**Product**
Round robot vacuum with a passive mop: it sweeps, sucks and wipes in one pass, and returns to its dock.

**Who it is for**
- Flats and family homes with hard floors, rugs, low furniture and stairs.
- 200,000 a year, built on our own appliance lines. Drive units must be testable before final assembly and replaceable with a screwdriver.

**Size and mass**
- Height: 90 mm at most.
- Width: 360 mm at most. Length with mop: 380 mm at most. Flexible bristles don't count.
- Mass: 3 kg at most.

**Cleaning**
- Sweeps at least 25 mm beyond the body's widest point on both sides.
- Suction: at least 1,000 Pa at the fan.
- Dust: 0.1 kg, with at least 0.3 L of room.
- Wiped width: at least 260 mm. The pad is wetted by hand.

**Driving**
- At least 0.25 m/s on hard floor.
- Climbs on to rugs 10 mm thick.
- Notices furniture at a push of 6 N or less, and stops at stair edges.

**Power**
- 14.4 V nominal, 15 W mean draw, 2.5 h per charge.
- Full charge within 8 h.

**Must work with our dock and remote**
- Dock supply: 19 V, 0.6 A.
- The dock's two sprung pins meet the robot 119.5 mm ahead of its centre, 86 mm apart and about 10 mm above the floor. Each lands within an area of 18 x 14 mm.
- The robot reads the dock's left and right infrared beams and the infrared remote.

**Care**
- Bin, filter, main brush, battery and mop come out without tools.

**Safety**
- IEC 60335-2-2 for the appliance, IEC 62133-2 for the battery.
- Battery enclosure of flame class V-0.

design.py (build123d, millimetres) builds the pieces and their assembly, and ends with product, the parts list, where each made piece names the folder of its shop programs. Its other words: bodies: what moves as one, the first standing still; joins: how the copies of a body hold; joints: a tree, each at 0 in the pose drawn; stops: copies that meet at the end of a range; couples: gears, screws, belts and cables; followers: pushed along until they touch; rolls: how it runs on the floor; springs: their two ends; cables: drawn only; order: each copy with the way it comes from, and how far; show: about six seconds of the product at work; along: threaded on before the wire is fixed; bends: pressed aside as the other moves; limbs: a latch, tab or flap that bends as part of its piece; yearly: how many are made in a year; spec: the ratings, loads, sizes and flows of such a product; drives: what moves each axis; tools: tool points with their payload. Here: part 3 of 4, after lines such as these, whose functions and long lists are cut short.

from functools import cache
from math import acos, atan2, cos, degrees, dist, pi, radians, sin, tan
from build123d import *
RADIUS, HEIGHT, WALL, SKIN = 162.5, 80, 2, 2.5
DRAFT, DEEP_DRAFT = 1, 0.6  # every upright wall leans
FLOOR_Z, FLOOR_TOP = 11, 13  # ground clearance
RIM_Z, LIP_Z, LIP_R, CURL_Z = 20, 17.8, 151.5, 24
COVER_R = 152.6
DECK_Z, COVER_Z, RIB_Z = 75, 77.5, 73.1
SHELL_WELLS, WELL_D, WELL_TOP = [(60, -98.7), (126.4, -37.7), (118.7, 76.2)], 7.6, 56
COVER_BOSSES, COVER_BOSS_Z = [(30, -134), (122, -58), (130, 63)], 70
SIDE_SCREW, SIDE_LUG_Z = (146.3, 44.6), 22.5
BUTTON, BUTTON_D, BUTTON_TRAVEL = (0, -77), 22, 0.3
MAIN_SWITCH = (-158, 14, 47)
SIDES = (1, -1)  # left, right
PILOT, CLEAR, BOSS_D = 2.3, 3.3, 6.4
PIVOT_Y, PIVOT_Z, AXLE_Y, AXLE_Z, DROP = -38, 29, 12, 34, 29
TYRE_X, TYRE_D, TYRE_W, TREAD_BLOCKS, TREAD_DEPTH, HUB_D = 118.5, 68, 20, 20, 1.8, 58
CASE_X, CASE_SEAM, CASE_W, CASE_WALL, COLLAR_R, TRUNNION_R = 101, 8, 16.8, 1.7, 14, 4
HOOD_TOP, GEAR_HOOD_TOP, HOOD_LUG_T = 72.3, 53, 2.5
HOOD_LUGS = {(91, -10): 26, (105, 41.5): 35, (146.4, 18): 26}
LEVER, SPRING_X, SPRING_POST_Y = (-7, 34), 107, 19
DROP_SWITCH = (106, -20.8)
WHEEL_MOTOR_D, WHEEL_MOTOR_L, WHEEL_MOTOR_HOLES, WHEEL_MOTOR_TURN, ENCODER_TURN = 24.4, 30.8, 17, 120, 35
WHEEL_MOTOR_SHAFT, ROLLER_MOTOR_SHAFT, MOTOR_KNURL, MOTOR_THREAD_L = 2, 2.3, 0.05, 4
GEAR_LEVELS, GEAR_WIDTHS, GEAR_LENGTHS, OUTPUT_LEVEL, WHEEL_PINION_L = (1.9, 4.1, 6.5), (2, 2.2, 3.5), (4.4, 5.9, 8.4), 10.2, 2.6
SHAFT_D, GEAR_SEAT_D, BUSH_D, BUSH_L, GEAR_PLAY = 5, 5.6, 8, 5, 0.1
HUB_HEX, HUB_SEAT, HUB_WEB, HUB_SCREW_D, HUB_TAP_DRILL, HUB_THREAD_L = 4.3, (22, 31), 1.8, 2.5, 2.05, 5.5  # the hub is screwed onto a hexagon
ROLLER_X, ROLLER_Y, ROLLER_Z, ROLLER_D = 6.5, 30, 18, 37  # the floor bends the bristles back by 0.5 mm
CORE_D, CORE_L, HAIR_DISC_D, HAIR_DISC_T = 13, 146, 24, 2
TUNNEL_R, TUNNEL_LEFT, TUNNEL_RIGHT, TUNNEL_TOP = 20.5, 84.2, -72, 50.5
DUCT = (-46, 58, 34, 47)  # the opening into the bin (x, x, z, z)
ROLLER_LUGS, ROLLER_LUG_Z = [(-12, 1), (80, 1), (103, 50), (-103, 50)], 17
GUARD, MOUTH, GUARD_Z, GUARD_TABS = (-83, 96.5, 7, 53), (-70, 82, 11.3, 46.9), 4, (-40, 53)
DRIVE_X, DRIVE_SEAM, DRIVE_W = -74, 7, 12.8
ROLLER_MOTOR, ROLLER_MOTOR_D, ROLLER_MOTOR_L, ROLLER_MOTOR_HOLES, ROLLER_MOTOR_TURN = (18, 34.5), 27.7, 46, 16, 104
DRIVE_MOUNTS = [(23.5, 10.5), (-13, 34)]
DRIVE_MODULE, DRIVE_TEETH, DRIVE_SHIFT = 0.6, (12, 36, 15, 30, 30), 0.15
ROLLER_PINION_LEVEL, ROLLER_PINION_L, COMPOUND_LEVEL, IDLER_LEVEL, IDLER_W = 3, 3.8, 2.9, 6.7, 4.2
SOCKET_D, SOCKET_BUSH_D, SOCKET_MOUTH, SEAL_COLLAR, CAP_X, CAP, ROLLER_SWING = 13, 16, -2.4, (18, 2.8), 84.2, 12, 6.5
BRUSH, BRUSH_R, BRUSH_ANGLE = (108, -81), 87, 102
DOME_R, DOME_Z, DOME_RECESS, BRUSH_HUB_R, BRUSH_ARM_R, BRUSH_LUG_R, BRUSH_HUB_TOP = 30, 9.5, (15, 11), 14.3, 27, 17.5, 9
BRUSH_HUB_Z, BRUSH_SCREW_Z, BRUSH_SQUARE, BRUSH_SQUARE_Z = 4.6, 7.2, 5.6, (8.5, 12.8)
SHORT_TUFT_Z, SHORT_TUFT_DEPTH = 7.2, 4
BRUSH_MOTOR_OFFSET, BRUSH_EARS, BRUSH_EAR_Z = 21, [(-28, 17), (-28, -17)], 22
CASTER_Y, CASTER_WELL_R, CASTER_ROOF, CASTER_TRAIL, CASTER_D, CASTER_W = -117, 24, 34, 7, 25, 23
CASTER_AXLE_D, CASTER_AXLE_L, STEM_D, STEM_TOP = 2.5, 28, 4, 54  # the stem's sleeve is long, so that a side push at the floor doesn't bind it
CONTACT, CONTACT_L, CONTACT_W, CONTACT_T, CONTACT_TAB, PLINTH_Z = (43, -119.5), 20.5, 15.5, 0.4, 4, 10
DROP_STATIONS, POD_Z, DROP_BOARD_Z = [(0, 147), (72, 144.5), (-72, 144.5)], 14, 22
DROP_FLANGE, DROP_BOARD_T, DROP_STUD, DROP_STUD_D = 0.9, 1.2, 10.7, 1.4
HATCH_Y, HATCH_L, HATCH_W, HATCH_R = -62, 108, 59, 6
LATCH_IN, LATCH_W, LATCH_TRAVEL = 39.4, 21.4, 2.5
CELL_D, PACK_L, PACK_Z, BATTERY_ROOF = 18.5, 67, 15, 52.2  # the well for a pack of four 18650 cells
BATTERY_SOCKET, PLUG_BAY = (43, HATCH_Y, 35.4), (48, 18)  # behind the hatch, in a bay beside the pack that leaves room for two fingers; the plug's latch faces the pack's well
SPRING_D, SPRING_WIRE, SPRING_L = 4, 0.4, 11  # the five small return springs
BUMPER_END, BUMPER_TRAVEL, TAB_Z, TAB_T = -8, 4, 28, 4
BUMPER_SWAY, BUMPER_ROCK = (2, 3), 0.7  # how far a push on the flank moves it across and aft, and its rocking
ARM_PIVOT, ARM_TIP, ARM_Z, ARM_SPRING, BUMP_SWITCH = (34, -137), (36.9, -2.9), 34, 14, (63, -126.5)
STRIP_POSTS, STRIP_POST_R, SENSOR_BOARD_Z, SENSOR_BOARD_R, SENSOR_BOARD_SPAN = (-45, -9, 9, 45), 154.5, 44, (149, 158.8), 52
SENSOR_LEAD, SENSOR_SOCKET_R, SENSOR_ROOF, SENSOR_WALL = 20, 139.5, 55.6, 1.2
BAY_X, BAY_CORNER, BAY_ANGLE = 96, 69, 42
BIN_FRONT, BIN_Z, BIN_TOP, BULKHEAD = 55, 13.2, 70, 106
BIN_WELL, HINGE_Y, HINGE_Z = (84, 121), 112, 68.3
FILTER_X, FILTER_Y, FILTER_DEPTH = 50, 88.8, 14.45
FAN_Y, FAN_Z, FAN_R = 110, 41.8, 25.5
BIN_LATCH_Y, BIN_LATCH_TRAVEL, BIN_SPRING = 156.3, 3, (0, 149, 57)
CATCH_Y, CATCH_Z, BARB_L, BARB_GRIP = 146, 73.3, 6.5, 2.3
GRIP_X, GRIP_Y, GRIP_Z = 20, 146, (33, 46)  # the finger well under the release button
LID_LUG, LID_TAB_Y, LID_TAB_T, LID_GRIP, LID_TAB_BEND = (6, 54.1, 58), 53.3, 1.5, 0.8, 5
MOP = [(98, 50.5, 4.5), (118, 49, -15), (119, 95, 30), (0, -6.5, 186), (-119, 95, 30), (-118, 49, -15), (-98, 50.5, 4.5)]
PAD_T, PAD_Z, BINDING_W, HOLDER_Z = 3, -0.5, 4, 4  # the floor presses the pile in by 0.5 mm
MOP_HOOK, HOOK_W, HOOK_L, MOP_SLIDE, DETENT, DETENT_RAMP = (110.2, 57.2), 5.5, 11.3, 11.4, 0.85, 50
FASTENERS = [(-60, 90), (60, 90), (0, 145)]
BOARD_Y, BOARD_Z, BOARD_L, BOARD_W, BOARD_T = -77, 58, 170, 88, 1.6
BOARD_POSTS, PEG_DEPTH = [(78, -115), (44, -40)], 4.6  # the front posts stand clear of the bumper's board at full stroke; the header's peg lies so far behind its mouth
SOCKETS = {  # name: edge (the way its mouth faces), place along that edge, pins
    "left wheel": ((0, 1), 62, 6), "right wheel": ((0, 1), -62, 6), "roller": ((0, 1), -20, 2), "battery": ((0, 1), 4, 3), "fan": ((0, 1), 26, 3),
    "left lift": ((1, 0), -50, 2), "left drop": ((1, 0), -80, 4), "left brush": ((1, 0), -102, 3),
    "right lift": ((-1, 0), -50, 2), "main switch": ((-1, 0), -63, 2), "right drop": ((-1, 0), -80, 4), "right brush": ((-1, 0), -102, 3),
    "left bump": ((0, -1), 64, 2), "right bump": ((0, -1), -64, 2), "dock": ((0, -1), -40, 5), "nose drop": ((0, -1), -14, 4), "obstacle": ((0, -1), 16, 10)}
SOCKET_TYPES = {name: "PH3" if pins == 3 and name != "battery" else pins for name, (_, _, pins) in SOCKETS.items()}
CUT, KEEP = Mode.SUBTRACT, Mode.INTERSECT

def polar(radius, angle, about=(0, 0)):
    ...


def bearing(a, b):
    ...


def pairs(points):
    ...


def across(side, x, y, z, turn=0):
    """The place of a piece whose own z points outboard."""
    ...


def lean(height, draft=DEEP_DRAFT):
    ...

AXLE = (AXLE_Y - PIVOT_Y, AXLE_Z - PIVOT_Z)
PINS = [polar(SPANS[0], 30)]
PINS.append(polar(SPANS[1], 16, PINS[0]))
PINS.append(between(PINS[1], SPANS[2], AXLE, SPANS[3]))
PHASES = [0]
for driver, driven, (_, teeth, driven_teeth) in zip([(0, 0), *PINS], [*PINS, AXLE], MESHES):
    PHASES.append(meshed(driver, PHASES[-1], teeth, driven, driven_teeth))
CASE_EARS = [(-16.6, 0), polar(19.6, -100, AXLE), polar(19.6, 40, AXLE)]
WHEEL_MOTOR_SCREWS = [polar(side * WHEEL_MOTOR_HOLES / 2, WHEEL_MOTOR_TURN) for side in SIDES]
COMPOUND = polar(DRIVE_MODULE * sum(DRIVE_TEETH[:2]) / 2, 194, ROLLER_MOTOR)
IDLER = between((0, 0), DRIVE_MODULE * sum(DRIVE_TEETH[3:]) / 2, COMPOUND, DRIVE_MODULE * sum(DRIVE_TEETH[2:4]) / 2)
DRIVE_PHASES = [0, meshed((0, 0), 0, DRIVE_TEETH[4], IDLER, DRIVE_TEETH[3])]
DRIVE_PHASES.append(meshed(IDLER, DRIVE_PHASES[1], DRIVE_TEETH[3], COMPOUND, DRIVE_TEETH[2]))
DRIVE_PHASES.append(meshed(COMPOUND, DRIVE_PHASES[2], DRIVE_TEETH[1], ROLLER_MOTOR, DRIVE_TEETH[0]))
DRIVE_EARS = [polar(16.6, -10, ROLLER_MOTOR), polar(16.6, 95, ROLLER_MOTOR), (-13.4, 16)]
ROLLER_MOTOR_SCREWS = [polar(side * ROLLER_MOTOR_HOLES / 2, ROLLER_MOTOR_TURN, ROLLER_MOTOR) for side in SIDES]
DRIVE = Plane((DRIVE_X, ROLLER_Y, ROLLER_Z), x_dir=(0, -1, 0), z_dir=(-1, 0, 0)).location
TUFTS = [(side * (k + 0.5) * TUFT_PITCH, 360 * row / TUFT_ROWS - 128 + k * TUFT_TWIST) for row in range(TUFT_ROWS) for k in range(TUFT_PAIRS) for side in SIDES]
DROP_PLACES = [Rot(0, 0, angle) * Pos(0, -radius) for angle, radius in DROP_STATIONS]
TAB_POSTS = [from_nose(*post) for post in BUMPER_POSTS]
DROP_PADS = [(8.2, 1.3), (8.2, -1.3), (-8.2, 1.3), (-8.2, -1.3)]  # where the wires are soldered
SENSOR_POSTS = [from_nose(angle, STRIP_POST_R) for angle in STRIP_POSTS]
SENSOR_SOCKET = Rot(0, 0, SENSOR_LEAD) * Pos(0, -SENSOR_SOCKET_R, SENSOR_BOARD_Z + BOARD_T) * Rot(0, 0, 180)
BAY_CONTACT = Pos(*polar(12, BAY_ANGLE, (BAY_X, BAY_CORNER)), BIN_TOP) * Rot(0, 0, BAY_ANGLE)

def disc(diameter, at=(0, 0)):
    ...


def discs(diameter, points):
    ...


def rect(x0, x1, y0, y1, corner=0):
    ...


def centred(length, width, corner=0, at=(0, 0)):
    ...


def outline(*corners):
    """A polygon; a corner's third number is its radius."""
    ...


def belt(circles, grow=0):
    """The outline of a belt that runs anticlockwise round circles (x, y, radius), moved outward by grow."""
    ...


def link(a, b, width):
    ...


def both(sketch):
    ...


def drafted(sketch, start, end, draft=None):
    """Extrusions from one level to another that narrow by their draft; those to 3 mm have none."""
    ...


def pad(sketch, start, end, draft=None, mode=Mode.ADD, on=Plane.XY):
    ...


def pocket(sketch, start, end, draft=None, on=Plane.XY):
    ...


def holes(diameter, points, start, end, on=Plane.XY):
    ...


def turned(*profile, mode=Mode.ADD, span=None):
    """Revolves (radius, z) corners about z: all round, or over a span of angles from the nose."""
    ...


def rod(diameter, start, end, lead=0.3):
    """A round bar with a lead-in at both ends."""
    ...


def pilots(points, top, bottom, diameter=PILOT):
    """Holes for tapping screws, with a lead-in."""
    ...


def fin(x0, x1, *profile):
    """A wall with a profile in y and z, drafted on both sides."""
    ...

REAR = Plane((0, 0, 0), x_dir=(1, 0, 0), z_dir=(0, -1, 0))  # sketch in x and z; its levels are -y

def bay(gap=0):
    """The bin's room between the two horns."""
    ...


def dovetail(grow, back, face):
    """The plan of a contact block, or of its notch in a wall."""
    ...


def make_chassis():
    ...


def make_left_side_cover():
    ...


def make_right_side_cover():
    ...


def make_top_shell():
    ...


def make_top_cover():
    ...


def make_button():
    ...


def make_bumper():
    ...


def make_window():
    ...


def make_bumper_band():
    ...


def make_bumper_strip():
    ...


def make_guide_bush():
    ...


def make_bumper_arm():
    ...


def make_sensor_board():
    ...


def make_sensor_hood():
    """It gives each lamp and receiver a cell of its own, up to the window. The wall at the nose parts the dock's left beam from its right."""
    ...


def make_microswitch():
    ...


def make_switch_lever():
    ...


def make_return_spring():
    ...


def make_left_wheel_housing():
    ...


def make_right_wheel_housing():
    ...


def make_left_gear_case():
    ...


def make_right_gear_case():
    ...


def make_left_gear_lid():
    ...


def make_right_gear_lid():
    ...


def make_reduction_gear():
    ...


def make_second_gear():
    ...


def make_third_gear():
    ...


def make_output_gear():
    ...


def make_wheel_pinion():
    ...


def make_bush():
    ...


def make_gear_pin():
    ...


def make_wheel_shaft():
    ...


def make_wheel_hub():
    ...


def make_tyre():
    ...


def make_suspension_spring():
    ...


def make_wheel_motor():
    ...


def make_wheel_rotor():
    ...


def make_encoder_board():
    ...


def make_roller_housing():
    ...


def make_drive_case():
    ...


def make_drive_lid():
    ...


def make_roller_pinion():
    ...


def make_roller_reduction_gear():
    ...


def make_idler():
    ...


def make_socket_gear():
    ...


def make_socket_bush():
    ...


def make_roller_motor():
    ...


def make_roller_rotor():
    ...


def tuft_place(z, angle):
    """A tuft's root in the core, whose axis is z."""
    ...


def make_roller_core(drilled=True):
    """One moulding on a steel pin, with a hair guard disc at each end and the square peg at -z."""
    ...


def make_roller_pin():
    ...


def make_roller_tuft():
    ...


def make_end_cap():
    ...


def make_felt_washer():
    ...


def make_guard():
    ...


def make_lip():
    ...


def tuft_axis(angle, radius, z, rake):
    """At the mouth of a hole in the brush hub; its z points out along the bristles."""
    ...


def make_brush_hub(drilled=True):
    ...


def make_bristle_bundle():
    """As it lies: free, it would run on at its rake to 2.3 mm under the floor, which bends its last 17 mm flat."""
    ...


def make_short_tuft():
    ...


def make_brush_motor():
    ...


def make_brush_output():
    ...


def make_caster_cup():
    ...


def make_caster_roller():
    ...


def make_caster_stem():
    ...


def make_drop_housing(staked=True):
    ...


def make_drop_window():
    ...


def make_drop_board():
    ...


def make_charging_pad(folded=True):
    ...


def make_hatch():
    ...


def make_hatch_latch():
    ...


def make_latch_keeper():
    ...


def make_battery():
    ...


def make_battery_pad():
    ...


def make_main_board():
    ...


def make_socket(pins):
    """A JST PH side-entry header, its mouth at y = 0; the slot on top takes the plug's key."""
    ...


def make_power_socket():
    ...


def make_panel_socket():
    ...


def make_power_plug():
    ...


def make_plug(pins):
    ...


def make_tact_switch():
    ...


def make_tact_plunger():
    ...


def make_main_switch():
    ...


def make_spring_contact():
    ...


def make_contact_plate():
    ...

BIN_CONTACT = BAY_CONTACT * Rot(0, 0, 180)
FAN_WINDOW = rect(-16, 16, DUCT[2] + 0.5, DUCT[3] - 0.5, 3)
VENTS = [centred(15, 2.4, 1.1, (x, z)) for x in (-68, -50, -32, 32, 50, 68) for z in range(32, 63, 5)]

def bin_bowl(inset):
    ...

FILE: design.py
def make_bin():
    side, wells = BAY_X - 0.4, pairs([BIN_WELL])
    with BuildPart(mode=Mode.PRIVATE) as room:
        bin_bowl(SKIN)
        pad(bay(0.4 + WALL), BIN_TOP, BIN_Z, mode=KEEP)
        pocket([rect(-side, side, BULKHEAD, BULKHEAD + 2.2), *both(rect(side - 2.2, side, BAY_CORNER, HINGE_Y + 4))], BIN_Z, BIN_TOP, 0.5)
        pocket(both(rect(FILTER_X + 0.2, FILTER_X + 2.4, FILTER_Y - 2.2, BULKHEAD + 1) + rect(FILTER_X - 3, FILTER_X + 2.4, FILTER_Y - 2.2, FILTER_Y)), BIN_Z, BIN_TOP - 4, 0.5)
        pocket(discs(WELL_D + 3, wells), BIN_Z, BIN_TOP - 9)
        pocket(both(rect(FAN_R + 0.1, FAN_R + 2, BULKHEAD + 1, FAN_Y + 12)), BIN_Z, FAN_Z - 3, 0.5)
        pocket(rect(-12, 12, FAN_Y + 8, FAN_Y + 9.6), BIN_Z + 1, FAN_Z - FAN_R, 0)
        pocket(both(rect(17, 19, FAN_Y + 18, FAN_Y + 26)), BIN_Z, FAN_Z + 6, 0.5)
        pocket(both(rect(15.1, 17, BIN_LATCH_Y - 5.3, RADIUS) + rect(12, 17, BIN_LATCH_Y - 5.3, BIN_LATCH_Y - 3.1)), BIN_Z, BIN_TOP - 5, 0.5)
        pocket(rect(-1.6, 1.6, BIN_SPRING[1] - 2.4, RADIUS) - rect(-3, 3, BIN_LATCH_Y - 4, RADIUS + 1), BIN_Z, BIN_SPRING[2], 0.5)
        pocket(rect(-0.9, 0.9, BIN_SPRING[1], RADIUS), BIN_Z, BIN_SPRING[2] - 3 - BIN_LATCH_TRAVEL, 0.5)
        pocket(disc(2.4, BIN_SPRING[:2]), BIN_SPRING[2] - 1, BIN_SPRING[2] + 3, 5)
        pocket(rect(-GRIP_X - WALL, GRIP_X + WALL, GRIP_Y - WALL, RADIUS + 5, 4), BIN_Z, GRIP_Z[1] + WALL)
    with BuildPart() as part:
        bin_bowl(0)
        pad(bay(0.4), BIN_TOP, BIN_Z, mode=KEEP)
        add(room.part, mode=CUT)
        pocket(discs(WELL_D - 0.4, wells), BIN_Z - 0.1, BIN_TOP - 11)
        holes(CLEAR, wells, BIN_TOP - 12, BIN_TOP)
        # the fingers hook behind the rear wall, while the thumb presses the button in its notch
        well = rect(-GRIP_X, GRIP_X, GRIP_Y, RADIUS + 5, 2)
        pocket(well, BIN_Z - 0.1, GRIP_Z[0], DEEP_DRAFT)
        pocket(rect(0.3 - GRIP_X, GRIP_X - 0.3, GRIP_Y + 0.3, RADIUS + 5, 1.7) & disc(2 * (RADIUS - SKIN - 0.4)), GRIP_Z[0], GRIP_Z[1], DEEP_DRAFT)
        pocket(rect(-15.3, 15.3, BIN_LATCH_Y, RADIUS + 1), BIN_TOP, BIN_TOP - 5.2)
        pad(rect(-LID_LUG[0], LID_LUG[0], LID_LUG[1], BIN_FRONT + 1), BIN_TOP, LID_LUG[2], 0.5)  # the lid's tab snaps under this lug
        pocket(rect(*DUCT, 3), -BIN_FRONT + 1, -BIN_FRONT - 3, 0, REAR)
        pocket(FAN_WINDOW, -BULKHEAD + 0.3, -BULKHEAD - 2.6, 0, REAR)
        pocket(VENTS, -RADIUS - 1, -FAN_Y - 27, 0, REAR)
        for way in SIDES:
            pocket(link((HINGE_Y, HINGE_Z), (HINGE_Y, BIN_TOP + 2), 3.3), way * (side - 3), way * (side + 1), 0, Plane.YZ)
        add(drafted(dovetail(-0.015, -3.5, 1), 1, -8, 0.5)[0].moved(BIN_CONTACT), mode=CUT)
    return part.part


def make_bin_lid():
    side, under = BAY_X - 0.6, BIN_TOP + 1
    with BuildPart() as part:
        pad(rect(-side, side, BIN_FRONT, BULKHEAD + 1, 1) + rect(-side + 2.4, side - 2.4, BULKHEAD, HINGE_Y), under, under + WALL)
        pocket(outline((BIN_FRONT - 1, under + 0.7), (BIN_FRONT + 2, under + WALL + 0.2), (BIN_FRONT - 1, under + WALL + 0.2)), -BAY_X, BAY_X, 0, Plane.YZ)  # leads it under the ribs that hold it shut
        pad(rect(-side + 3.8, side - 3.8, BIN_FRONT + 4, BIN_FRONT + 5.4), under, under - 3)
        # the snap tab, with a window over its barb
        half, lug, catch = LID_LUG
        pad(rect(-half - 4, half + 4, LID_TAB_Y - LID_TAB_T, BIN_FRONT + 3) - rect(-half, half, LID_TAB_Y, BIN_FRONT), under, under + WALL)
        pad(rect(-half - 4, half + 4, LID_TAB_Y - LID_TAB_T, LID_TAB_Y), under, catch - 4, 0.5)
        pad(outline((LID_TAB_Y - 0.5, catch - 0.05), (lug + LID_GRIP, catch - 0.05), (lug + LID_GRIP, catch - 0.6), (LID_TAB_Y - 0.5, catch - 3.8)), 1 - half, half - 1, 0, on=Plane.YZ)
        for way in SIDES:
            pad(outline((HINGE_Y - 2.6, under + 1), (HINGE_Y - 2.3, HINGE_Z - 2, 1.8), (HINGE_Y + 2, HINGE_Z - 2, 1.8), (HINGE_Y + 2, HINGE_Z + 1), (HINGE_Y, under + 1)), way * (side - 5), way * (side - 2.4), 0, on=Plane.YZ)
            pad(disc(3, (HINGE_Y, HINGE_Z)), way * (side - 3), way * (side + 0.4), 0, on=Plane.YZ)
        pocket(centred(40, 9, 4, (0, BIN_FRONT + 12)), under + WALL, under + WALL - 0.6)
    return part.part


def make_lid_seal():
    side = BAY_X - 0.6
    with BuildPart() as part:
        pad(rect(-side, side, BIN_FRONT, BULKHEAD + 2.6, 1) - rect(-side + 3.4, side - 3.4, BIN_FRONT + 3.4, FILTER_Y - 1, 1), 0, 1.5)
    return part.part


def make_fan_cover():
    bosses, top = pairs([BIN_WELL]), BIN_TOP + WALL
    lid = rect(-BAY_X + 0.2, BAY_X - 0.2, 0, BULKHEAD + 3) + rect(-BAY_X + 2.6, BAY_X - 2.6, 0, HINGE_Y + 5.8)
    with BuildPart() as part:
        turned((0, BIN_TOP), (155.2, BIN_TOP), (155.3, COVER_Z), (RADIUS - WALL - 0.2, COVER_Z), (RADIUS - WALL, BIN_TOP), (RADIUS, BIN_TOP), (RADIUS - 0.15, HEIGHT, 1.2), (COVER_R + 0.5, HEIGHT), (COVER_R + 0.4, top), (0, top))
        pad(bay(0.4) - lid, BIN_TOP, HEIGHT + 1, mode=KEEP)
        pad(discs(BOSS_D, bosses), BIN_TOP, BIN_TOP - 9)
        pilots(bosses, BIN_TOP - 9, BIN_TOP + 0.4)
        pad(rect(-10, 10, FAN_Y + 8, FAN_Y + 9.6), BIN_TOP, FAN_Z + FAN_R + 0.05)
        pocket(rect(-15.3, 15.3, 150, RADIUS + 1), HEIGHT + 0.1, top, 0.5)
        pocket(rect(-15.2, 15.2, BIN_LATCH_Y - 2.9, RADIUS + 1), top, BIN_TOP - 0.1)
        pocket(rect(-6.5, 6.5, CATCH_Y - BARB_L - 0.5, CATCH_Y + 0.5), top + 0.5, BIN_TOP - 0.5)
    return part.part


def make_bin_latch():
    under, tip, top = BIN_SPRING[2] + SPRING_L, CATCH_Y - BARB_L, CATCH_Z + BARB_GRIP
    with BuildPart() as part:
        pad(centred(29.9, 5.5, 1.3, (0, BIN_LATCH_Y)), under, BIN_SPRING[2] - 3, 0.5)
        pad(rect(-14.95, 14.95, BIN_LATCH_Y - 2.75, RADIUS + 5, 1.3) & disc(2 * RADIUS), under, HEIGHT, 0.5)  # the button reaches out to the rim, where a thumb has room
        pocket(rect(-13.3, 13.3, BIN_LATCH_Y + 2.8, RADIUS - 1.9), under, COVER_Z, 0.5)
        pocket([centred(22, 1, 0, (0, BIN_LATCH_Y + y)) for y in (-0.5, 1.5, 3.5)], HEIGHT, HEIGHT - 0.4)
        pocket(centred(26.6, 2.6, 0.6, (0, BIN_LATCH_Y)), BIN_SPRING[2] - 3, COVER_Z, 0.5)
        pad(rect(-6, 6, tip, BIN_LATCH_Y - 2), under, BIN_TOP)
        pad(both(rect(4.4, 6, CATCH_Y - 3, BIN_LATCH_Y - 2)), under, under - 3)  # ribs against the push of the duct's seal
        for way in SIDES:
            fin(*sorted((way * 3, way * 6)), (tip, BIN_TOP), (CATCH_Y - 0.05, BIN_TOP), (CATCH_Y - 0.15, top), (CATCH_Y - 1.2, top), (tip + 0.1, BIN_TOP + 2.2))
        pad(disc(2.6, BIN_SPRING[:2]), under, under - 3, 5)
    return part.part


FILTER_H = BIN_TOP - BIN_Z - SKIN


def make_filter_frame():
    with BuildPart() as part:
        pad(centred(2 * FILTER_X, FILTER_H, 1.5), FILTER_DEPTH, 0, 0.5)
        pad(both(rect(FILTER_X - 2.4, FILTER_X - 0.4, 5 - FILTER_H / 2, 8 - FILTER_H / 2)), 0, -0.8)  # pads that bear on the guides
        pocket(centred(2 * FILTER_X - 3.6, FILTER_H - 3.6, 1), FILTER_DEPTH, 1.6, 0.5)
        pocket([centred(28, FILTER_H - 10, 2, (x, 0)) for x in (-31, 0, 31)], 0, 1.6)
    return part.part


def make_filter_seal():
    with BuildPart() as part:
        pad(centred(2 * FILTER_X - 0.2, FILTER_H - 0.2, 1.5) - centred(2 * FILTER_X - 8.2, FILTER_H - 8.2, 1.5), 0, 4, 0)
    return part.part


def filter_sheet(thickness):
    with BuildPart() as part:
        pad(centred(2 * FILTER_X - 4, FILTER_H - 4, 1), 0, thickness, 0)
    return part.part


def make_mesh():
    return filter_sheet(0.5)


def make_foam_filter():
    return filter_sheet(4)


def make_pleated_filter():
    half, pleats, depth = FILTER_X - 3, 16, 8
    zigzag = [(-half + half * k / pleats, 0.3 + (depth - 1.5) * (k % 2)) for k in range(2 * pleats + 1)]
    with BuildPart() as part:
        pad(centred(2 * half + 2.35, FILTER_H - 3.65, 1) - centred(2 * half, FILTER_H - 6), 0, depth, 0)
        pad(outline(*zigzag, *[(x, z + 0.9) for x, z in zigzag[::-1]]), 3 - FILTER_H / 2, FILTER_H / 2 - 3, 0, on=REAR)
    return part.part


def make_fan():
    with BuildPart() as part:
        pad(disc(2 * FAN_R) + rect(-FAN_R, 0, 0, FAN_R, 0.5) + rect(0, FAN_R + 6, 4, FAN_R, 0.5), 0, 18, 0)
        pad(disc(28), 18, 33, 0)
        pocket(disc(2 * FAN_R - 3) + rect(0, FAN_R + 7, 5.5, FAN_R - 1.5), 1.5, 16.5, 0)
        holes(26, [(0, 0)], 0, 2)
        holes(3.1, [(0, 0)], 16, 31)
    return part.part


def make_impeller():
    with BuildPart() as part:
        turned((0, 7), (3, 7), (7, 14.5), (23, 14.5), (23, 15.7), (1.5, 15.7), (1.5, 30.9), (0, 30.9))
        with PolarLocations(0, 9):
            pad(outline(polar(11, 0), polar(17, 28), polar(22.8, 46), polar(22.8, 49), polar(17, 32), polar(11, 6)), 14.6, 2.5, 0)
    return part.part


def make_fan_seal():
    with BuildPart() as part:
        pad(centred(2 * FAN_R - 2, 2 * FAN_R - 2, 12) - centred(34, 28, 6), 0, 3)
    return part.part


def make_duct_seal():
    x0, x1, z0, z1 = DUCT
    with BuildPart() as part:
        pad(centred(x1 - x0 + 11, z1 - z0 + 11, 8.5) - centred(x1 - x0, z1 - z0, 3), 0, 4, 0)
    return part.part


# ---------------------------------------------------------------- mop

def make_mop_holder():
    x, y = MOP_HOOK
    floor = HOLDER_Z + SKIN
    plan = lambda inset: (belt(MOP, -2 - inset) & rect(-200, 200, GUARD[3] + 1.5 + inset, 200))
    with BuildPart() as part:
        pad(plan(0), HOLDER_Z + 2, FLOOR_Z)
        pad(plan(0), HOLDER_Z + 2, HOLDER_Z, 45)  # it rides up on edges
        pocket(plan(WALL), FLOOR_Z, floor)
        ribs = [rect(x - 0.7, x + 0.7, 50, 190) for x in range(-120, 121, 40)] + [rect(-160, 160, y - 0.7, y + 0.7) for y in (85, 115, 145)]
        pad((ribs[0] + ribs[1:]) & plan(1), floor - 0.3, floor + 3)
        # two hooks slide forward over the chassis's floor, and their detents drop into its grooves; each holds more than the tyres can pull
        inner, outer, tip, under = x - HOOK_W / 2, x + HOOK_W / 2, y - HOOK_L, FLOOR_TOP + 0.15
        pad(both(rect(inner - 7.4, inner - 0.3, 45, y + 1, 1.5) + rect(inner - 7.4, outer + 0.3, y, y + 12)), HOLDER_Z, floor)
        pad(both(rect(inner - 7.4, inner - 0.3, 45, 55, 1.5) - rect(inner - 5.8, inner - 1.9, 46.6, 56)), floor, FLOOR_Z)
        pocket(both(rect(inner - 3.2, inner - 2.6, 45, 53)) + both(rect(inner - 1.8, inner - 1.2, 45, 53)), HOLDER_Z, HOLDER_Z + 0.4)
        for side in SIDES:
            fin(*sorted((side * inner, side * outer)), (y, floor - 1), (y + 3.1, floor - 1), (y + 3, under + 2, 1), (y, under + 2), (tip, under + 1.1), (tip, under + 0.1),
                (tip + 1.7, under - DETENT), (tip + 2.2, under - DETENT), (tip + 2.2 + DETENT / tan(radians(DETENT_RAMP)), under), (y, under))
    return part.part


def make_mop_pad():
    with BuildPart() as part:
        pad(belt(MOP, -BINDING_W), 0, PAD_T)
    return part.part


def make_pad_binding():
    with BuildPart() as part:
        pad(belt(MOP), 0.1, PAD_T - 0.1)  # it is sewn tight, so the pile stands proud of it
        fillet(part.edges().filter_by(Axis.Z, reverse=True), 1.2)
        pocket(belt(MOP, -BINDING_W), 0, PAD_T)
    return part.part


def make_fastener_tape():
    with BuildPart() as part:
        pad(centred(80, 20, 2), 0, (HOLDER_Z - PAD_Z - PAD_T) / 2)
    return part.part


# ---------------------------------------------------------------- standard parts

def make_screw(diameter, length, head, height, point):
    """A pan head screw with a cross recess."""
    radius = diameter / 2
    with BuildPart() as part:
        turned((0, -length), (radius * (0.2 if point > 1 else 0.77), -length), (radius, point - length), (radius, 0), (head / 2, 0), (head / 2, height, height * 0.5), (0, height))
        pocket(centred(head * 0.55, head * 0.13) + centred(head * 0.13, head * 0.55), height, height * 0.4, 0)
    return part.part


def make_dowel(diameter, length):
    with BuildPart() as part:
        rod(diameter, 0, length, 0.2)
    return part.part


# ---------------------------------------------------------------- where the copies stand

UP, DOWN, FORE, AFT = (0, 0, 1), (0, 0, -1), (0, -1, 0), (0, 1, 0)
FLIP, ALONG_Y = Rot(180, 0, 0), Rot(-90, 0, 0)
HAND = {1: "left", -1: "right"}


def in_case(side, at, level, turn=0):
    return across(side, CASE_X + level, PIVOT_Y + at[0], PIVOT_Z + at[1], turn)


def in_drive(at, level, turn=0):
    return DRIVE * Pos(*at, level) * Rot(0, 0, turn)


def at_level(points, z):
    return [Pos(x, y, z) for x, y in points]


def socket_place(name):
    (dx, dy), along, _ = SOCKETS[name]
    x, y = (dx * (BOARD_L / 2 - 0.5), along) if dx else (along, BOARD_Y + dy * (BOARD_W / 2 - 0.5))
    return Pos(x, y, BOARD_Z + BOARD_T) * Rot(0, 0, bearing((0, 0), (dx, dy)) + 90)


def socket_places(socket_type):
    return [socket_place(name) for name in SOCKETS if SOCKET_TYPES[name] == socket_type] + [SENSOR_SOCKET] * (socket_type == SOCKET_TYPES["obstacle"])


ROLLER = across(1, ROLLER_X, ROLLER_Y, ROLLER_Z)
ROLLER_ENDS = [ROLLER * FLIP * Pos(0, 0, CORE_L / 2), ROLLER * Pos(0, 0, CORE_L / 2)]
BRUSH_PLACES = [Pos(*BRUSH) * Rot(0, 0, BRUSH_ANGLE), Pos(-BRUSH[0], BRUSH[1]) * Rot(0, 0, 60 - BRUSH_ANGLE)]
BRUSH_DRIVES = [Pos(side * BRUSH[0], BRUSH[1]) * Rot(0, 0, 90 - 90 * side) for side in SIDES]
CASTER_AXLE = across(1, 0, CASTER_Y + CASTER_TRAIL, CASTER_D / 2)
HATCH = Pos(0, HATCH_Y, FLOOR_Z)
LATCHES = [HATCH, HATCH * Rot(0, 0, 180)]
FAN = Plane((0, FAN_Y, FAN_Z), x_dir=(-1, 0, 0), z_dir=AFT).location
PANEL_SOCKET = Plane(BATTERY_SOCKET, x_dir=FORE, z_dir=(-1, 0, 0)).location
FILTER = Pos(0, FILTER_Y + lean(FILTER_H / 2 - 2, 0.5), BIN_TOP - FILTER_H / 2 + lean(FILTER_DEPTH, 0.5)) * ALONG_Y * Rot(-0.5, 0, 0)  # it leans with the bulkhead
OVER = Pos(0, 0, 5.8) * Rot(0, 180, 0)
SWITCHES = [Pos(*DROP_SWITCH, GEAR_HOOD_TOP) * OVER, Pos(-DROP_SWITCH[0], DROP_SWITCH[1], GEAR_HOOD_TOP),
            Pos(*BUMP_SWITCH, ARM_Z - 0.8), Pos(-BUMP_SWITCH[0], BUMP_SWITCH[1], ARM_Z - 0.8) * OVER]
ARM_MIDDLE = ARM_Z + 0.2 + TAB_T / 2
RETURN_SPRINGS = [*[Pos(side * (ARM_PIVOT[0] + ARM_SPRING), ARM_PIVOT[1] + 1.5, ARM_MIDDLE) * ALONG_Y for side in SIDES],
                  *[latch * Pos(37.6, 0, WALL + 1.6 + SPRING_D / 2) * Rot(0, 90, 0) for latch in LATCHES], Pos(*BIN_SPRING)]
SUSPENSION_SPRINGS = [Pos(side * SPRING_X, PIVOT_Y + LEVER[0] + 1.5, PIVOT_Z + LEVER[1]) * ALONG_Y for side in SIDES]
BUSHES = [*[in_case(side, AXLE, level) for level in (OUTPUT_LEVEL - 0.2 - BUSH_L, CASE_W - CASE_WALL) for side in SIDES],
          in_drive((0, 0), DRIVE_W - CASE_WALL), across(1, CAP_X, ROLLER_Y, ROLLER_Z)]
GEAR_PINS = [*[in_case(side, pin, level) for side in SIDES for pin, level in zip(PINS, (0.2, 0.2, 2.2))], in_drive(COMPOUND, 0.1), in_drive(IDLER, 0.1)]
DUCT_MIDDLE = (DUCT[2] + DUCT[3]) / 2
DUCT_SEAL = Pos((DUCT[0] + DUCT[1]) / 2, ROLLER_Y + TUNNEL_R + 2.5 - lean(DUCT_MIDDLE - FLOOR_TOP), DUCT_MIDDLE) * Rot(DEEP_DRAFT - 90, 0, 0)

SCREWS = {  # piece: {what it holds: places}
    "Screw": {
        **{f"{HAND[side]} hood": [Pos(side * x, y, level + HOOD_LUG_T) for (x, y), level in HOOD_LUGS.items()] for side in SIDES},
        "brush motors": [drive * Pos(*ear, BRUSH_EAR_Z + 2) for drive in BRUSH_DRIVES for ear in BRUSH_EARS],
        "shell": [place * FLIP for place in at_level(pairs(SHELL_WELLS), WELL_TOP - WALL)],
        "fan cover": [place * FLIP for place in at_level(pairs([BIN_WELL]), BIN_TOP - 11)]},
    "Long screw": {
        "bumper": at_level(pairs(TAB_POSTS), TAB_Z + TAB_T + 1.6),
        "bumper arms": at_level(pairs([ARM_PIVOT]), ARM_Z + TAB_T + 1.6)},
    "Small screw": {
        "drive lid": [in_drive(ear, DRIVE_SEAM + 1.8) for ear in DRIVE_EARS],
        "drive": [in_drive(mount, 2) for mount in DRIVE_MOUNTS],
        "roller module": at_level(ROLLER_LUGS, ROLLER_LUG_Z + WALL),
        "main board": at_level(pairs(BOARD_POSTS), BOARD_Z + BOARD_T),
        "side covers": [place * FLIP for place in at_level(pairs([SIDE_SCREW]), LIP_Z + 2.7)],
        "cover": [place * FLIP for place in at_level(pairs(COVER_BOSSES), COVER_BOSS_Z - 1.6)]},
    "Case screw": {
        **{f"{HAND[side]} case": [in_case(side, ear, 5) * FLIP for ear in CASE_EARS] for side in SIDES},
        "sensor board": at_level(SENSOR_POSTS, SENSOR_BOARD_Z + BOARD_T + SENSOR_WALL)},
    "Hub screw": {f"{HAND[side]} hub": [in_case(side, AXLE, HUB_SEAT[1] + HUB_WEB)] for side in SIDES},
    "Wheel motor screw": {f"{HAND[side]} motor": [in_case(side, at, CASE_WALL) for at in WHEEL_MOTOR_SCREWS] for side in SIDES},
    "Roller motor screw": {"roller motor": [in_drive(at, CASE_WALL) for at in ROLLER_MOTOR_SCREWS]},
}


def copies(shape, places):
    return [place * shape for place in places]


def screw_copies(piece, *sizes):
    return copies(make_screw(*sizes), [place for places in SCREWS[piece].values() for place in places])


if __name__ == "__main__":
    assembly = Compound(children=[
        make_chassis(),  # Chassis-1
        Pos() * make_left_side_cover(),  # Left side cover-1
        make_right_side_cover(),  # Right side cover-1
        make_top_shell(),  # Top shell-1
        make_top_cover(),  # Top cover-1
        Pos(*BUTTON) * make_button(),  # Button-1
        make_bumper(),  # Bumper-1
        make_window(),  # Window-1
        make_bumper_strip(),  # Bumper strip-1
        make_bumper_band(),  # Bumper band-1
        Pos(0, 0, SENSOR_BOARD_Z) * make_sensor_board(),  # Obstacle board-1
        make_sensor_hood(),  # Sensor hood-1
        *copies(make_guide_bush(), at_level(pairs(TAB_POSTS), TAB_Z) + at_level(pairs([ARM_PIVOT]), ARM_Z)),  # Guide bush
        *copies(make_bumper_arm(), [Pos(side * ARM_PIVOT[0], ARM_PIVOT[1], ARM_MIDDLE) * Rot(0, 90 - 90 * side, 0) for side in SIDES]),  # Bumper arm
        *copies(make_return_spring(), RETURN_SPRINGS),  # Return spring
        *copies(make_microswitch(), SWITCHES),  # Microswitch
        *copies(make_switch_lever(), SWITCHES),  # Switch lever
        Pos() * make_left_wheel_housing(),  # Left wheel housing-1
        make_right_wheel_housing(),  # Right wheel housing-1
        in_case(1, (0, 0), 0) * make_left_gear_case(),  # Left gear case-1
        in_case(-1, (0, 0), 0) * make_right_gear_case(),  # Right gear case-1
        in_case(1, (0, 0), 0) * make_left_gear_lid(),  # Left gear lid-1
        in_case(-1, (0, 0), 0) * make_right_gear_lid(),  # Right gear lid-1
        *copies(make_wheel_motor(), [in_case(side, (0, 0), 0, WHEEL_MOTOR_TURN) for side in SIDES]),  # Wheel motor
        *copies(make_wheel_rotor(), [in_case(side, (0, 0), 0) for side in SIDES]),  # Wheel rotor
        *copies(make_encoder_board(), [in_case(side, (0, 0), 0, ENCODER_TURN) for side in SIDES]),  # Encoder board
        *copies(make_wheel_pinion(), [in_case(side, (0, 0), GEAR_LEVELS[0], PHASES[0]) for side in SIDES]),  # Wheel pinion
        *copies(make_reduction_gear(), [in_case(side, PINS[0], GEAR_LEVELS[0], PHASES[1]) for side in SIDES]),  # Reduction gear
        *copies(make_second_gear(), [in_case(side, PINS[1], GEAR_LEVELS[1], PHASES[2]) for side in SIDES]),  # Second gear
        *copies(make_third_gear(), [in_case(side, PINS[2], GEAR_LEVELS[2], PHASES[3]) for side in SIDES]),  # Third gear
        *copies(make_output_gear(), [in_case(side, AXLE, OUTPUT_LEVEL, PHASES[4]) for side in SIDES]),  # Output gear
        *copies(make_wheel_shaft(), [in_case(side, AXLE, 0) for side in SIDES]),  # Wheel shaft
        *copies(make_wheel_hub(), [across(side, TYRE_X, AXLE_Y, AXLE_Z) for side in SIDES]),  # Wheel hub
        *copies(make_tyre(), [across(side, TYRE_X, AXLE_Y, AXLE_Z) for side in SIDES]),  # Tyre
        *copies(make_suspension_spring(), SUSPENSION_SPRINGS),  # Suspension spring
        *copies(make_bush(), BUSHES),  # Bush
        *copies(make_gear_pin(), GEAR_PINS),  # Gear pin
        make_roller_housing(),  # Roller housing-1
        DUCT_SEAL * make_duct_seal(),  # Duct seal-1
        DRIVE * make_drive_case(),  # Drive case-1
        DRIVE * make_drive_lid(),  # Drive lid-1
        in_drive(ROLLER_MOTOR, 0, ROLLER_MOTOR_TURN) * make_roller_motor(),  # Roller motor-1
        in_drive(ROLLER_MOTOR, 0) * make_roller_rotor(),  # Roller rotor-1
        in_drive(ROLLER_MOTOR, ROLLER_PINION_LEVEL, DRIVE_PHASES[3]) * make_roller_pinion(),  # Roller pinion-1
        in_drive(COMPOUND, COMPOUND_LEVEL, DRIVE_PHASES[2]) * make_roller_reduction_gear(),  # Roller reduction gear-1
        in_drive(IDLER, IDLER_LEVEL, DRIVE_PHASES[1]) * make_idler(),  # Idler-1
        DRIVE * make_socket_gear(),  # Socket gear-1
        in_drive((0, 0), 1) * make_socket_bush(),  # Socket bush-1
        ROLLER * make_roller_core(),  # Roller core-1
        *copies(make_roller_tuft(), [ROLLER * tuft_place(*tuft) for tuft in TUFTS]),  # Roller tuft
        ROLLER * make_roller_pin(),  # Roller pin-1
        across(1, CAP_X, ROLLER_Y, ROLLER_Z) * make_end_cap(),  # End cap-1
        *copies(make_felt_washer(), at_level(pairs([BRUSH]), DOME_RECESS[1] + WALL) + [end * Pos(0, 0, HAIR_DISC_T) for end in ROLLER_ENDS]),  # Felt washer
        make_guard(),  # Guard-1
        Pos((MOUTH[0] + MOUTH[1]) / 2, 0, 0) * make_lip(),  # Lip-1
        *copies(make_brush_motor(), BRUSH_DRIVES),  # Brush motor
        *copies(make_brush_output(), BRUSH_PLACES),  # Brush output

        *copies(make_brush_hub(), BRUSH_PLACES),  # Brush hub
        *copies(make_bristle_bundle(), [place * Rot(0, 0, angle) for place in BRUSH_PLACES for angle in (0, 120, 240)]),  # Bristle bundle
        *copies(make_short_tuft(), [place * tuft_axis(60, BRUSH_LUG_R, SHORT_TUFT_Z, 0) for place in BRUSH_PLACES]),  # Short tuft
        *copies(make_screw(3, 6, 5.6, 2.4, 0.36), [place * Pos(0, 0, BRUSH_SCREW_Z) * FLIP for place in BRUSH_PLACES]),  # Brush screw
        Pos(0, CASTER_Y) * make_caster_cup(),  # Caster cup-1
        Pos(0, CASTER_Y) * make_caster_stem(),  # Caster stem-1
        CASTER_AXLE * make_caster_roller(),  # Caster roller-1
        CASTER_AXLE * Pos(0, 0, -CASTER_AXLE_L / 2) * make_dowel(CASTER_AXLE_D, CASTER_AXLE_L),  # Caster axle-1
        *copies(make_drop_housing(), DROP_PLACES),  # Drop sensor housing
        *copies(make_drop_window(), [place * Rot(0, 0, turn) for place in DROP_PLACES for turn in (0, 180)]),  # Drop sensor window
        *copies(make_drop_board(), [place * Pos(0, 0, DROP_BOARD_Z + DROP_BOARD_T) * FLIP for place in DROP_PLACES]),  # Drop sensor board
        *copies(make_charging_pad(), at_level(pairs([CONTACT]), PLINTH_Z - CONTACT_T)),  # Charging pad
        HATCH * make_hatch(),  # Hatch-1
        *copies(make_hatch_latch(), LATCHES),  # Hatch latch
        *copies(make_latch_keeper(), LATCHES),  # Latch keeper
        HATCH * Pos(0, 0, WALL) * make_battery_pad(),  # Battery pad-1
        across(-1, 0, HATCH_Y, PACK_Z + CELL_D) * make_battery(),  # Battery-1
        PANEL_SOCKET * make_panel_socket(),  # Battery socket-1
        Pos(0, BOARD_Y, BOARD_Z) * make_main_board(),  # Main board-1
        *copies(make_socket(2), socket_places(2)),  # Socket 2
        *copies(make_power_socket(), socket_places(3)),  # Socket 3
        *copies(make_socket(3), socket_places("PH3")),  # Socket PH3
        *copies(make_socket(4), socket_places(4)),  # Socket 4
        *copies(make_socket(5), socket_places(5)),  # Socket 5
        *copies(make_socket(6), socket_places(6)),  # Socket 6
        *copies(make_socket(10), socket_places(10)),  # Socket 10
        *copies(make_plug(2), socket_places(2)),  # Plug 2
        *copies(make_power_plug(), [*socket_places(3), PANEL_SOCKET]),  # Plug 3
        *copies(make_plug(3), socket_places("PH3")),  # Plug PH3
        *copies(make_plug(4), socket_places(4)),  # Plug 4
        *copies(make_plug(5), socket_places(5)),  # Plug 5
        *copies(make_plug(6), socket_places(6)),  # Plug 6
        *copies(make_plug(10), socket_places(10)),  # Plug 10
        Pos(*BUTTON, BOARD_Z + BOARD_T) * make_tact_switch(),  # Tact switch-1
        Pos(*BUTTON, BOARD_Z + BOARD_T) * make_tact_plunger(),  # Tact plunger-1
        across(-1, -MAIN_SWITCH[0], *MAIN_SWITCH[1:]) * make_main_switch(),  # Main switch-1
        BAY_CONTACT * make_spring_contact(),  # Spring contact-1
        BIN_CONTACT * make_contact_plate(),  # Contact plate-1
        make_bin(),  # Bin-1
        make_bin_lid(),  # Bin lid-1
        Pos(0, 0, BIN_TOP - 0.5) * make_lid_seal(),  # Lid seal-1
        make_fan_cover(),  # Fan cover-1
        make_bin_latch(),  # Bin latch-1
        FILTER * make_filter_frame(),  # Filter frame-1
        FILTER * Pos(0, 0, 1.6) * make_mesh(),  # Mesh-1
        FILTER * Pos(0, 0, 2.1) * make_foam_filter(),  # Foam filter-1
        FILTER * Pos(0, 0, 6.1) * make_pleated_filter(),  # Pleated filter-1
        FILTER * Pos(0, 0, FILTER_DEPTH) * make_filter_seal(),  # Filter seal-1
        FAN * make_fan(),  # Fan-1
        FAN * make_impeller(),  # Impeller-1
        FAN * Pos(0, 0, -3) * make_fan_seal(),  # Fan seal-1
        make_mop_holder(),  # Mop holder-1
        *copies(make_fastener_tape(), at_level(FASTENERS, (PAD_Z + PAD_T + HOLDER_Z) / 2)),  # Hook tape
        *copies(make_fastener_tape(), at_level(FASTENERS, PAD_Z + PAD_T)),  # Loop tape
        Pos(0, 0, PAD_Z) * make_mop_pad(),  # Mop pad-1
        Pos(0, 0, PAD_Z) * make_pad_binding(),  # Pad binding-1
        *screw_copies("Screw", 2.9, 9.5, 5.5, 2.4, 2.3),  # Screw
        *screw_copies("Long screw", 2.9, 13, 5.5, 2.4, 2.3),  # Long screw
        *screw_copies("Small screw", 2.2, 6.5, 4.2, 1.8, 1.8),  # Small screw
        *screw_copies("Case screw", 2.2, 9.5, 4.2, 1.8, 1.8),  # Case screw
        *screw_copies("Wheel motor screw", 3, 5, 5.6, 2.4, 0.36),  # Wheel motor screw
        *screw_copies("Roller motor screw", 2.5, 5, 5, 2.1, 0.3),  # Roller motor screw
        *screw_copies("Hub screw", HUB_SCREW_D, 6, 5, 2.1, 0.3),  # Hub screw
    ])


# ---------------------------------------------------------------- the product

def made(material, finish, *names):
    return {name: {"folder": name.lower().replace(" ", "_"), "material": material, "finish": finish} for name in names}


def bought(name, material, finish, grams, **more):
    return {"bought": name, "material": material, "finish": finish, "grams": grams, **more}


def tapped(diameter, pitch, points, start, end):
    return [{"male": False, "d": diameter, "pitch": pitch, "from": [*at, start], "to": [*at, end]} for at in points]


def numbered(piece, *numbers):
    return [f"{piece}-{number}" for number in numbers]


def screws(group):
    """The copies of the screws that hold one thing."""
    for piece, groups in SCREWS.items():
        if group in groups:
            return [f"{piece}-{k + 1}" for k, name in enumerate(name for name, places in groups.items() for _ in places) if name == group]


def connector(kind, name):
    socket_type = SOCKET_TYPES[name]
    return f"{kind} {socket_type}-{[other for other in SOCKETS if SOCKET_TYPES[other] == socket_type].index(name) + 1}"


def point(place, x=0, y=0, z=0):
    return tuple((place * Pos(x, y, z)).position)


def way(place, x=0, y=0, z=1):
    return tuple(Vector(point(place, x, y, z)) - Vector(point(place)))


def put(names, source=UP, travel=70, **more):
    return {"put": [names] if isinstance(names, str) else names, "from": source, "travel": travel, **more}


def group(name, first, *steps):
    return {"group": name, "steps": [{"put": [first] if isinstance(first, str) else first}, *steps]}


def hinge(name, on, moves, at, axis, **more):
    return {"name": name, "type": "hinge", "on": on, "moves": moves, "at": at, "axis": axis, **more}


def slide(name, on, at, axis, travel, **more):
    return {"name": name, "type": "slide", "on": on, "moves": name, "at": at, "axis": axis, "range": [0, travel], **more}


def spring(copy, place, length, start, end):
    return {"copy": copy, "from": [start, point(place)], "to": [end, point(place, z=length)]}


def loom(diameter, colours, starts, run, ends, twist=0):
    """Wires that lie side by side along one run, each from its own start to its own end; the lead turns by twist at each point of the run."""
    spots, row, stops = [starts[0][1], *run, ends[0][1]], Vector(starts[-1][1]) - Vector(starts[0][1]), []
    for before, spot, after in zip(spots, run, spots[2:]):
        heading = (Vector(after) - Vector(before)).normalized()
        row = (row - heading * row.dot(heading)).rotate(Axis((0, 0, 0), heading), twist)
        stops.append((Vector(spot), row * (diameter / max(row.length, 0.01)), tuple(heading)))
    middle = (len(starts) - 1) / 2
    return [{"d": diameter, "finish": f"{colour} plastic", "through": [start, *[(start[0], tuple(spot + pitch * (k - middle)), heading) for spot, pitch, heading in stops], end]}
            for k, (colour, start, end) in enumerate(zip(colours, starts, ends))]


def terminals(body, place, spots, heading):
    return [(body, point(place, *spot), way(place, *heading)) for spot in spots]


def plug(name):
    pins = SOCKETS[name][2]
    return terminals("frame", socket_place(name), [(2 * k + 1 - pins, -2.5, 2.4) for k in range(pins)], FORE)


def power_pins(place, y, heading=FORE):
    """Pins 1 to 3 of a Micro-Fit: plus, thermistor, minus."""
    return terminals("frame", place, [(x, y, 2.2) for x in (3, 0, -3)], heading)


def drop_pads(place):
    """In the order of the plug's pins. The board lies face down."""
    five_volts, lamp, signal, three_volts = [(x, -y, DROP_BOARD_Z + DROP_BOARD_T) for x, y in DROP_PADS]
    return terminals("frame", place, [five_volts, lamp, three_volts, signal], DOWN)


def switch_pins(place):
    return terminals("frame", place, [(x, 4.9, 2.9) for x in (-5, 0)], FORE)


POWER, SIGNAL, PACK = ("red", "black"), ("white", "white"), ("red", "white", "black")
MIXED = ("red", "black", "yellow", "white", "blue", "green", "orange", "grey", "brown", "violet")
BLACK, BLUE, WHITE, STEEL = "#1d1d1f plastic", "#2f3596 plastic", "#f0eee6 plastic", "zinc steel"
WHEEL_MOTOR = "brushed DC motor RK-370 12 V 3 W 4900 rpm with Hall encoder and knurled shaft"
ROLLER_MOTOR_NAME = "brushed DC motor RS-385 14.4 V 8 W 8400 rpm with knurled shaft"
BRUSH_MOTOR = "gear motor 12 V 1 W 50:1 150 rpm with square output"
FAN_NAME = "brushless suction motor 14.4 V 7 W 18000 rpm with centrifugal fan, 1200 Pa"
MICROSWITCH, TACT, TAPE = "microswitch D2F-L with hinged lever", "tact switch 6 x 6 x 5", "hook-and-loop tape 80 x 20"
TUFT_NAMES = numbered("Roller tuft", *range(1, len(TUFTS) + 1))
STAGES = ("rotor", "first gear", "second gear", "third gear")

pieces = {
    **made("PC-ABS V0", BLACK, "Chassis", "Left side cover", "Right side cover", "Top shell", "Bumper", "Bumper strip", "Left wheel housing", "Right wheel housing",
           "Roller housing", "Hatch", "Latch keeper", "Bin", "Bin lid", "Fan cover"),
    **made("PC-ABS V0", "#27245c plastic", "Top cover"),
    **made("ABS", BLACK, "Left gear case", "Right gear case", "Left gear lid", "Right gear lid", "Wheel hub", "Drive case", "Drive lid", "Roller core",
           "End cap", "Drop sensor housing", "Sensor hood"),
    **made("PC-ABS V0", BLUE, "Hatch latch"),  # part of the battery's enclosure
    **made("ABS", BLUE, "Guard", "Bin latch", "Filter frame"),
    **made("ABS", "#3a3c42 plastic", "Mop holder"),
    **made("PP", BLUE, "Brush hub"),
    **made("PC", "#c8ccd4 plastic", "Button"),
    **made("PC", "#14080c plastic", "Window"),
    **made("PC", "#55565a plastic", "Drop sensor window"),
    **made("PA6", BLACK, "Caster roller", "Guide bush"),
    **made("acetal (POM)", BLACK, "Caster cup"),  # its boss is the swivel's thrust bearing
    **made("acetal (POM)", WHITE, "Bumper arm", "Reduction gear", "Third gear", "Output gear", "Roller reduction gear", "Socket gear"),
    **made("PA6", WHITE, "Second gear", "Idler"),
    **made("TPE", "#2a2a2c rubber", "Tyre"),
    **made("sintered bronze", "bronze", "Bush", "Socket bush"),
    **made("brass C360", "brass", "Wheel pinion", "Roller pinion"),
    **made("cold-heading steel C10C", STEEL, "Wheel shaft", "Caster stem", "Gear pin"),
    **made("stainless steel 304", "stainless steel", "Suspension spring", "Return spring", "Roller pin"),
    **made("brass C260", "nickel", "Charging pad"),
    **made("FR4", "green", "Main board", "Drop sensor board"),
    **made("FR4", "black", "Obstacle board"),
    **made("foam", "dark grey foam", "Duct seal", "Lid seal", "Filter seal", "Fan seal", "Foam filter"),
    **made("felt", "grey felt", "Felt washer"),
    **made("rubber EPDM", "black rubber", "Lip", "Bumper band"),
    **made("fabric", "white fabric", "Mesh"),
    **made("fabric", "#a3cbea fabric", "Mop pad"),
    "Pad binding": bought("polyester edge binding, folded", "fabric", "#cfe0f5 fabric", 3),
    "Hook tape": bought(TAPE, "fabric", "black fabric", 0.6),
    "Loop tape": bought(TAPE, "fabric", "white fabric", 0.5),
    "Roller tuft": bought("nylon bristle tuft 1.6 x 15.2", "PA6", BLUE, 0.04, flexible=True),
    "Short tuft": bought("nylon bristle tuft 1.6 x 8.5", "PA6", BLACK, 0.03),
    "Bristle bundle": bought("nylon bristle bundle 3 x 70", "PA6", WHITE, 0.5, flexible=True),
    "Pleated filter": bought("pleated paper filter element 96 x 51 x 8", "card", "white paper", 6),
    "Wheel motor": bought(WHEEL_MOTOR, "steel", STEEL, 50, threads=tapped(3, 0.5, pairs([(WHEEL_MOTOR_HOLES / 2, 0)]), 0, -MOTOR_THREAD_L)),
    "Wheel rotor": bought(WHEEL_MOTOR, "steel", BLACK, 6),
    "Encoder board": bought(WHEEL_MOTOR, "FR4", "#1f8a4c plastic", 3),
    "Roller motor": bought(ROLLER_MOTOR_NAME, "steel", STEEL, 80, threads=tapped(2.5, 0.45, pairs([(ROLLER_MOTOR_HOLES / 2, 0)]), 0, -MOTOR_THREAD_L)),
    "Roller rotor": bought(ROLLER_MOTOR_NAME, "steel", "steel", 1.8),
    "Brush motor": bought(BRUSH_MOTOR, "steel", "grey plastic", 46),
    "Brush output": bought(BRUSH_MOTOR, "steel", "steel", 5, threads=tapped(3, 0.5, [(0, 0)], BRUSH_SQUARE_Z[0], BRUSH_SQUARE_Z[0] + 7)),
    "Fan": bought(FAN_NAME, "PBT-GF30", BLACK, 70),
    "Impeller": bought(FAN_NAME, "PBT-GF30", "grey plastic", 20),
    "Battery": bought("Li-ion battery pack 14.4 V 3.5 Ah, four 18650 cells with protection board and thermistor", "steel", "#3d7fd0 plastic", 196),
    "Battery pad": bought("soft silicone foam pad 56 x 30 x 3, flame class V-0", "foam", "dark grey foam", 1, flexible=True),
    "Microswitch": bought(MICROSWITCH, "PBT-GF30", BLACK, 0.5),
    "Switch lever": bought(MICROSWITCH, "stainless spring steel 301", "stainless steel", 0.1),
    "Tact switch": bought(TACT, "PBT-GF30", "steel", 0.2),
    "Tact plunger": bought(TACT, "PBT-GF30", BLACK, 0.05),
    "Main switch": bought("rocker switch KCD11 3 A", "PA6", BLACK, 2),
    "Battery socket": bought("Micro-Fit 3.0 panel plug 43640-0300, 7 A", "PA6", BLACK, 1),
    "Socket 3": bought("Micro-Fit 3.0 header 43650-0300, 7 A", "PA6", BLACK, 0.8),
    "Plug 3": bought("Micro-Fit 3.0 receptacle 43645-0300, 7 A", "PA6", BLACK, 0.8),
    "Spring contact": bought("two-pole spring pin connector 2 A", "PBT-GF30", BLACK, 1),
    "Contact plate": bought("two-pole contact pad connector 2 A", "PBT-GF30", BLACK, 1),
    **{f"Socket {pins}": bought(f"JST S{pins}B-PH-K socket 2 A", "PA6", WHITE, 0.1 * pins) for pins in (2, 4, 5, 6, 10)},
    **{f"Plug {pins}": bought(f"JST PHR-{pins} plug 2 A", "PA6", WHITE, 0.1 * pins) for pins in (2, 4, 5, 6, 10)},
    "Socket PH3": bought("JST S3B-PH-K socket 2 A", "PA6", WHITE, 0.3),
    "Plug PH3": bought("JST PHR-3 plug 2 A", "PA6", WHITE, 0.3),
    "Caster axle": {"bought": "ISO2338 2.5x28"},
    "Screw": {"bought": "TAPPING 2.9x9.5"},
    "Long screw": {"bought": "TAPPING 2.9x13"},
    "Small screw": {"bought": "TAPPING 2.2x6.5"},
    "Case screw": {"bought": "TAPPING 2.2x9.5"},
    # The machine screws come with a locking patch. The brushes and wheels are driven by their squares and hexagons, not by their screws.
    "Wheel motor screw": {"bought": "ISO7045 M3x5"},
    "Roller motor screw": {"bought": "ISO7045 M2.5x5"},
    "Brush screw": {"bought": "ISO7045 M3x6"},
    "Hub screw": {"bought": "ISO7045 M2.5x6"},
}
pieces["Charging pad"]["set"] = pieces["Drop sensor housing"]["set"] = True

bodies = {
    "frame": ["Chassis-1"],
    "roller": ["Roller core-1", "Roller pin-1", "Socket gear-1", "Felt washer-3", "Felt washer-4", *TUFT_NAMES],
    "roller idler": ["Idler-1"],
    "roller gear": ["Roller reduction gear-1"],
    "roller rotor": ["Roller rotor-1", "Roller pinion-1"],
    "caster": ["Caster cup-1", "Caster stem-1", "Caster axle-1"],
    "caster roller": ["Caster roller-1"],
    "bumper": ["Bumper-1", "Window-1", "Bumper strip-1", "Bumper band-1", "Obstacle board-1", "Sensor hood-1", "Socket 10-2", "Plug 10-2", *screws("sensor board")],
    "button": ["Button-1", "Tact plunger-1"],
    "hatch": ["Hatch-1", "Latch keeper-1", "Latch keeper-2", "Battery pad-1"],
    "bin": ["Bin-1", "Fan cover-1", "Filter frame-1", "Mesh-1", "Foam filter-1", "Pleated filter-1", "Filter seal-1", "Fan-1", "Fan seal-1", "Contact plate-1", *screws("fan cover")],
    "fan": ["Impeller-1"],
    "bin lid": ["Bin lid-1", "Lid seal-1"],
    "bin latch": ["Bin latch-1"],
}
joints = [
    hinge("roller", "frame", "roller", point(ROLLER), (1, 0, 0)),  # its bristles sweep aft, toward the lip and the duct
    *[hinge(name, "frame", name, point(in_drive(at, 6)), (1, 0, 0)) for name, at in (("roller idler", IDLER), ("roller gear", COMPOUND), ("roller rotor", ROLLER_MOTOR))],
    hinge("caster", "frame", "caster", (0, CASTER_Y, CASTER_ROOF + 4), UP),
    hinge("caster roller", "caster", "caster roller", point(CASTER_AXLE), (1, 0, 0)),
    # A blow on one side rocks the bumper as it slides, so that only this side's switch closes. Its sway across in the slots is no joint of its own
    {"name": "bumper", "type": "turn-slide", "on": "frame", "moves": "bumper", "at": (0, TAB_POSTS[0][1], TAB_Z), "axis": AFT, "about": UP,
     "range": {"slide": [0, BUMPER_TRAVEL], "turn": [-BUMPER_ROCK, BUMPER_ROCK]}, "after": {"bumper.slide": BUMPER_TRAVEL / 2}},
    slide("button", "frame", (*BUTTON, COVER_Z), DOWN, BUTTON_TRAVEL),
    slide("hatch", "frame", point(HATCH), DOWN, 10, comes_out=True, lifted=True, holds_by=["Hatch latch-1", "Chassis-1"], after={"left latch": LATCH_TRAVEL, "right latch": LATCH_TRAVEL}),
    slide("bin", "frame", (0, BULKHEAD, FAN_Z), AFT, 120, comes_out=True, holds_by=["Bin latch-1", "Top shell-1"], after={"bin latch": BIN_LATCH_TRAVEL}),
    hinge("fan", "bin", "fan", point(FAN, z=24), FORE),
    hinge("bin lid", "bin", "bin lid", (0, HINGE_Y, HINGE_Z), (-1, 0, 0), range=[0, 100], holds_by=["Bin lid-1", "Bin-1"], after={"bin latch": BIN_LATCH_TRAVEL, "bin": 120, "lid tab": LID_TAB_BEND}),
    slide("bin latch", "bin", (0, BIN_LATCH_Y, BIN_TOP), DOWN, BIN_LATCH_TRAVEL),
]
limbs = [{"name": "lid tab", "of": "Bin lid-1", "box": [(-12, LID_TAB_Y - 3, LID_LUG[2] - 5), (12, BIN_FRONT + 1, BIN_TOP + 0.5)], "at": (0, LID_TAB_Y - LID_TAB_T / 2, BIN_TOP + 0.5),
          "axis": (-1, 0, 0), "range": [0, LID_TAB_BEND]}]
couples = [
    {"follows": "roller idler", "drive": "roller", "ratio": -DRIVE_TEETH[4] / DRIVE_TEETH[3], "between": ["Idler-1", "Socket gear-1"]},
    {"follows": "roller gear", "drive": "roller idler", "ratio": -DRIVE_TEETH[3] / DRIVE_TEETH[2], "between": ["Roller reduction gear-1", "Idler-1"]},
    {"follows": "roller rotor", "drive": "roller gear", "ratio": -DRIVE_TEETH[1] / DRIVE_TEETH[0], "between": ["Roller pinion-1", "Roller reduction gear-1"]},
]
drives = [
    {"joint": "roller", "by": ["Roller motor-1", "Roller rotor-1"], "rated": 0.04, "peak": 0.12, "speed": 1400 * 6},
    {"joint": "fan", "by": ["Fan-1", "Impeller-1"], "rated": 0.003, "peak": 0.008, "speed": 18000 * 6},
]
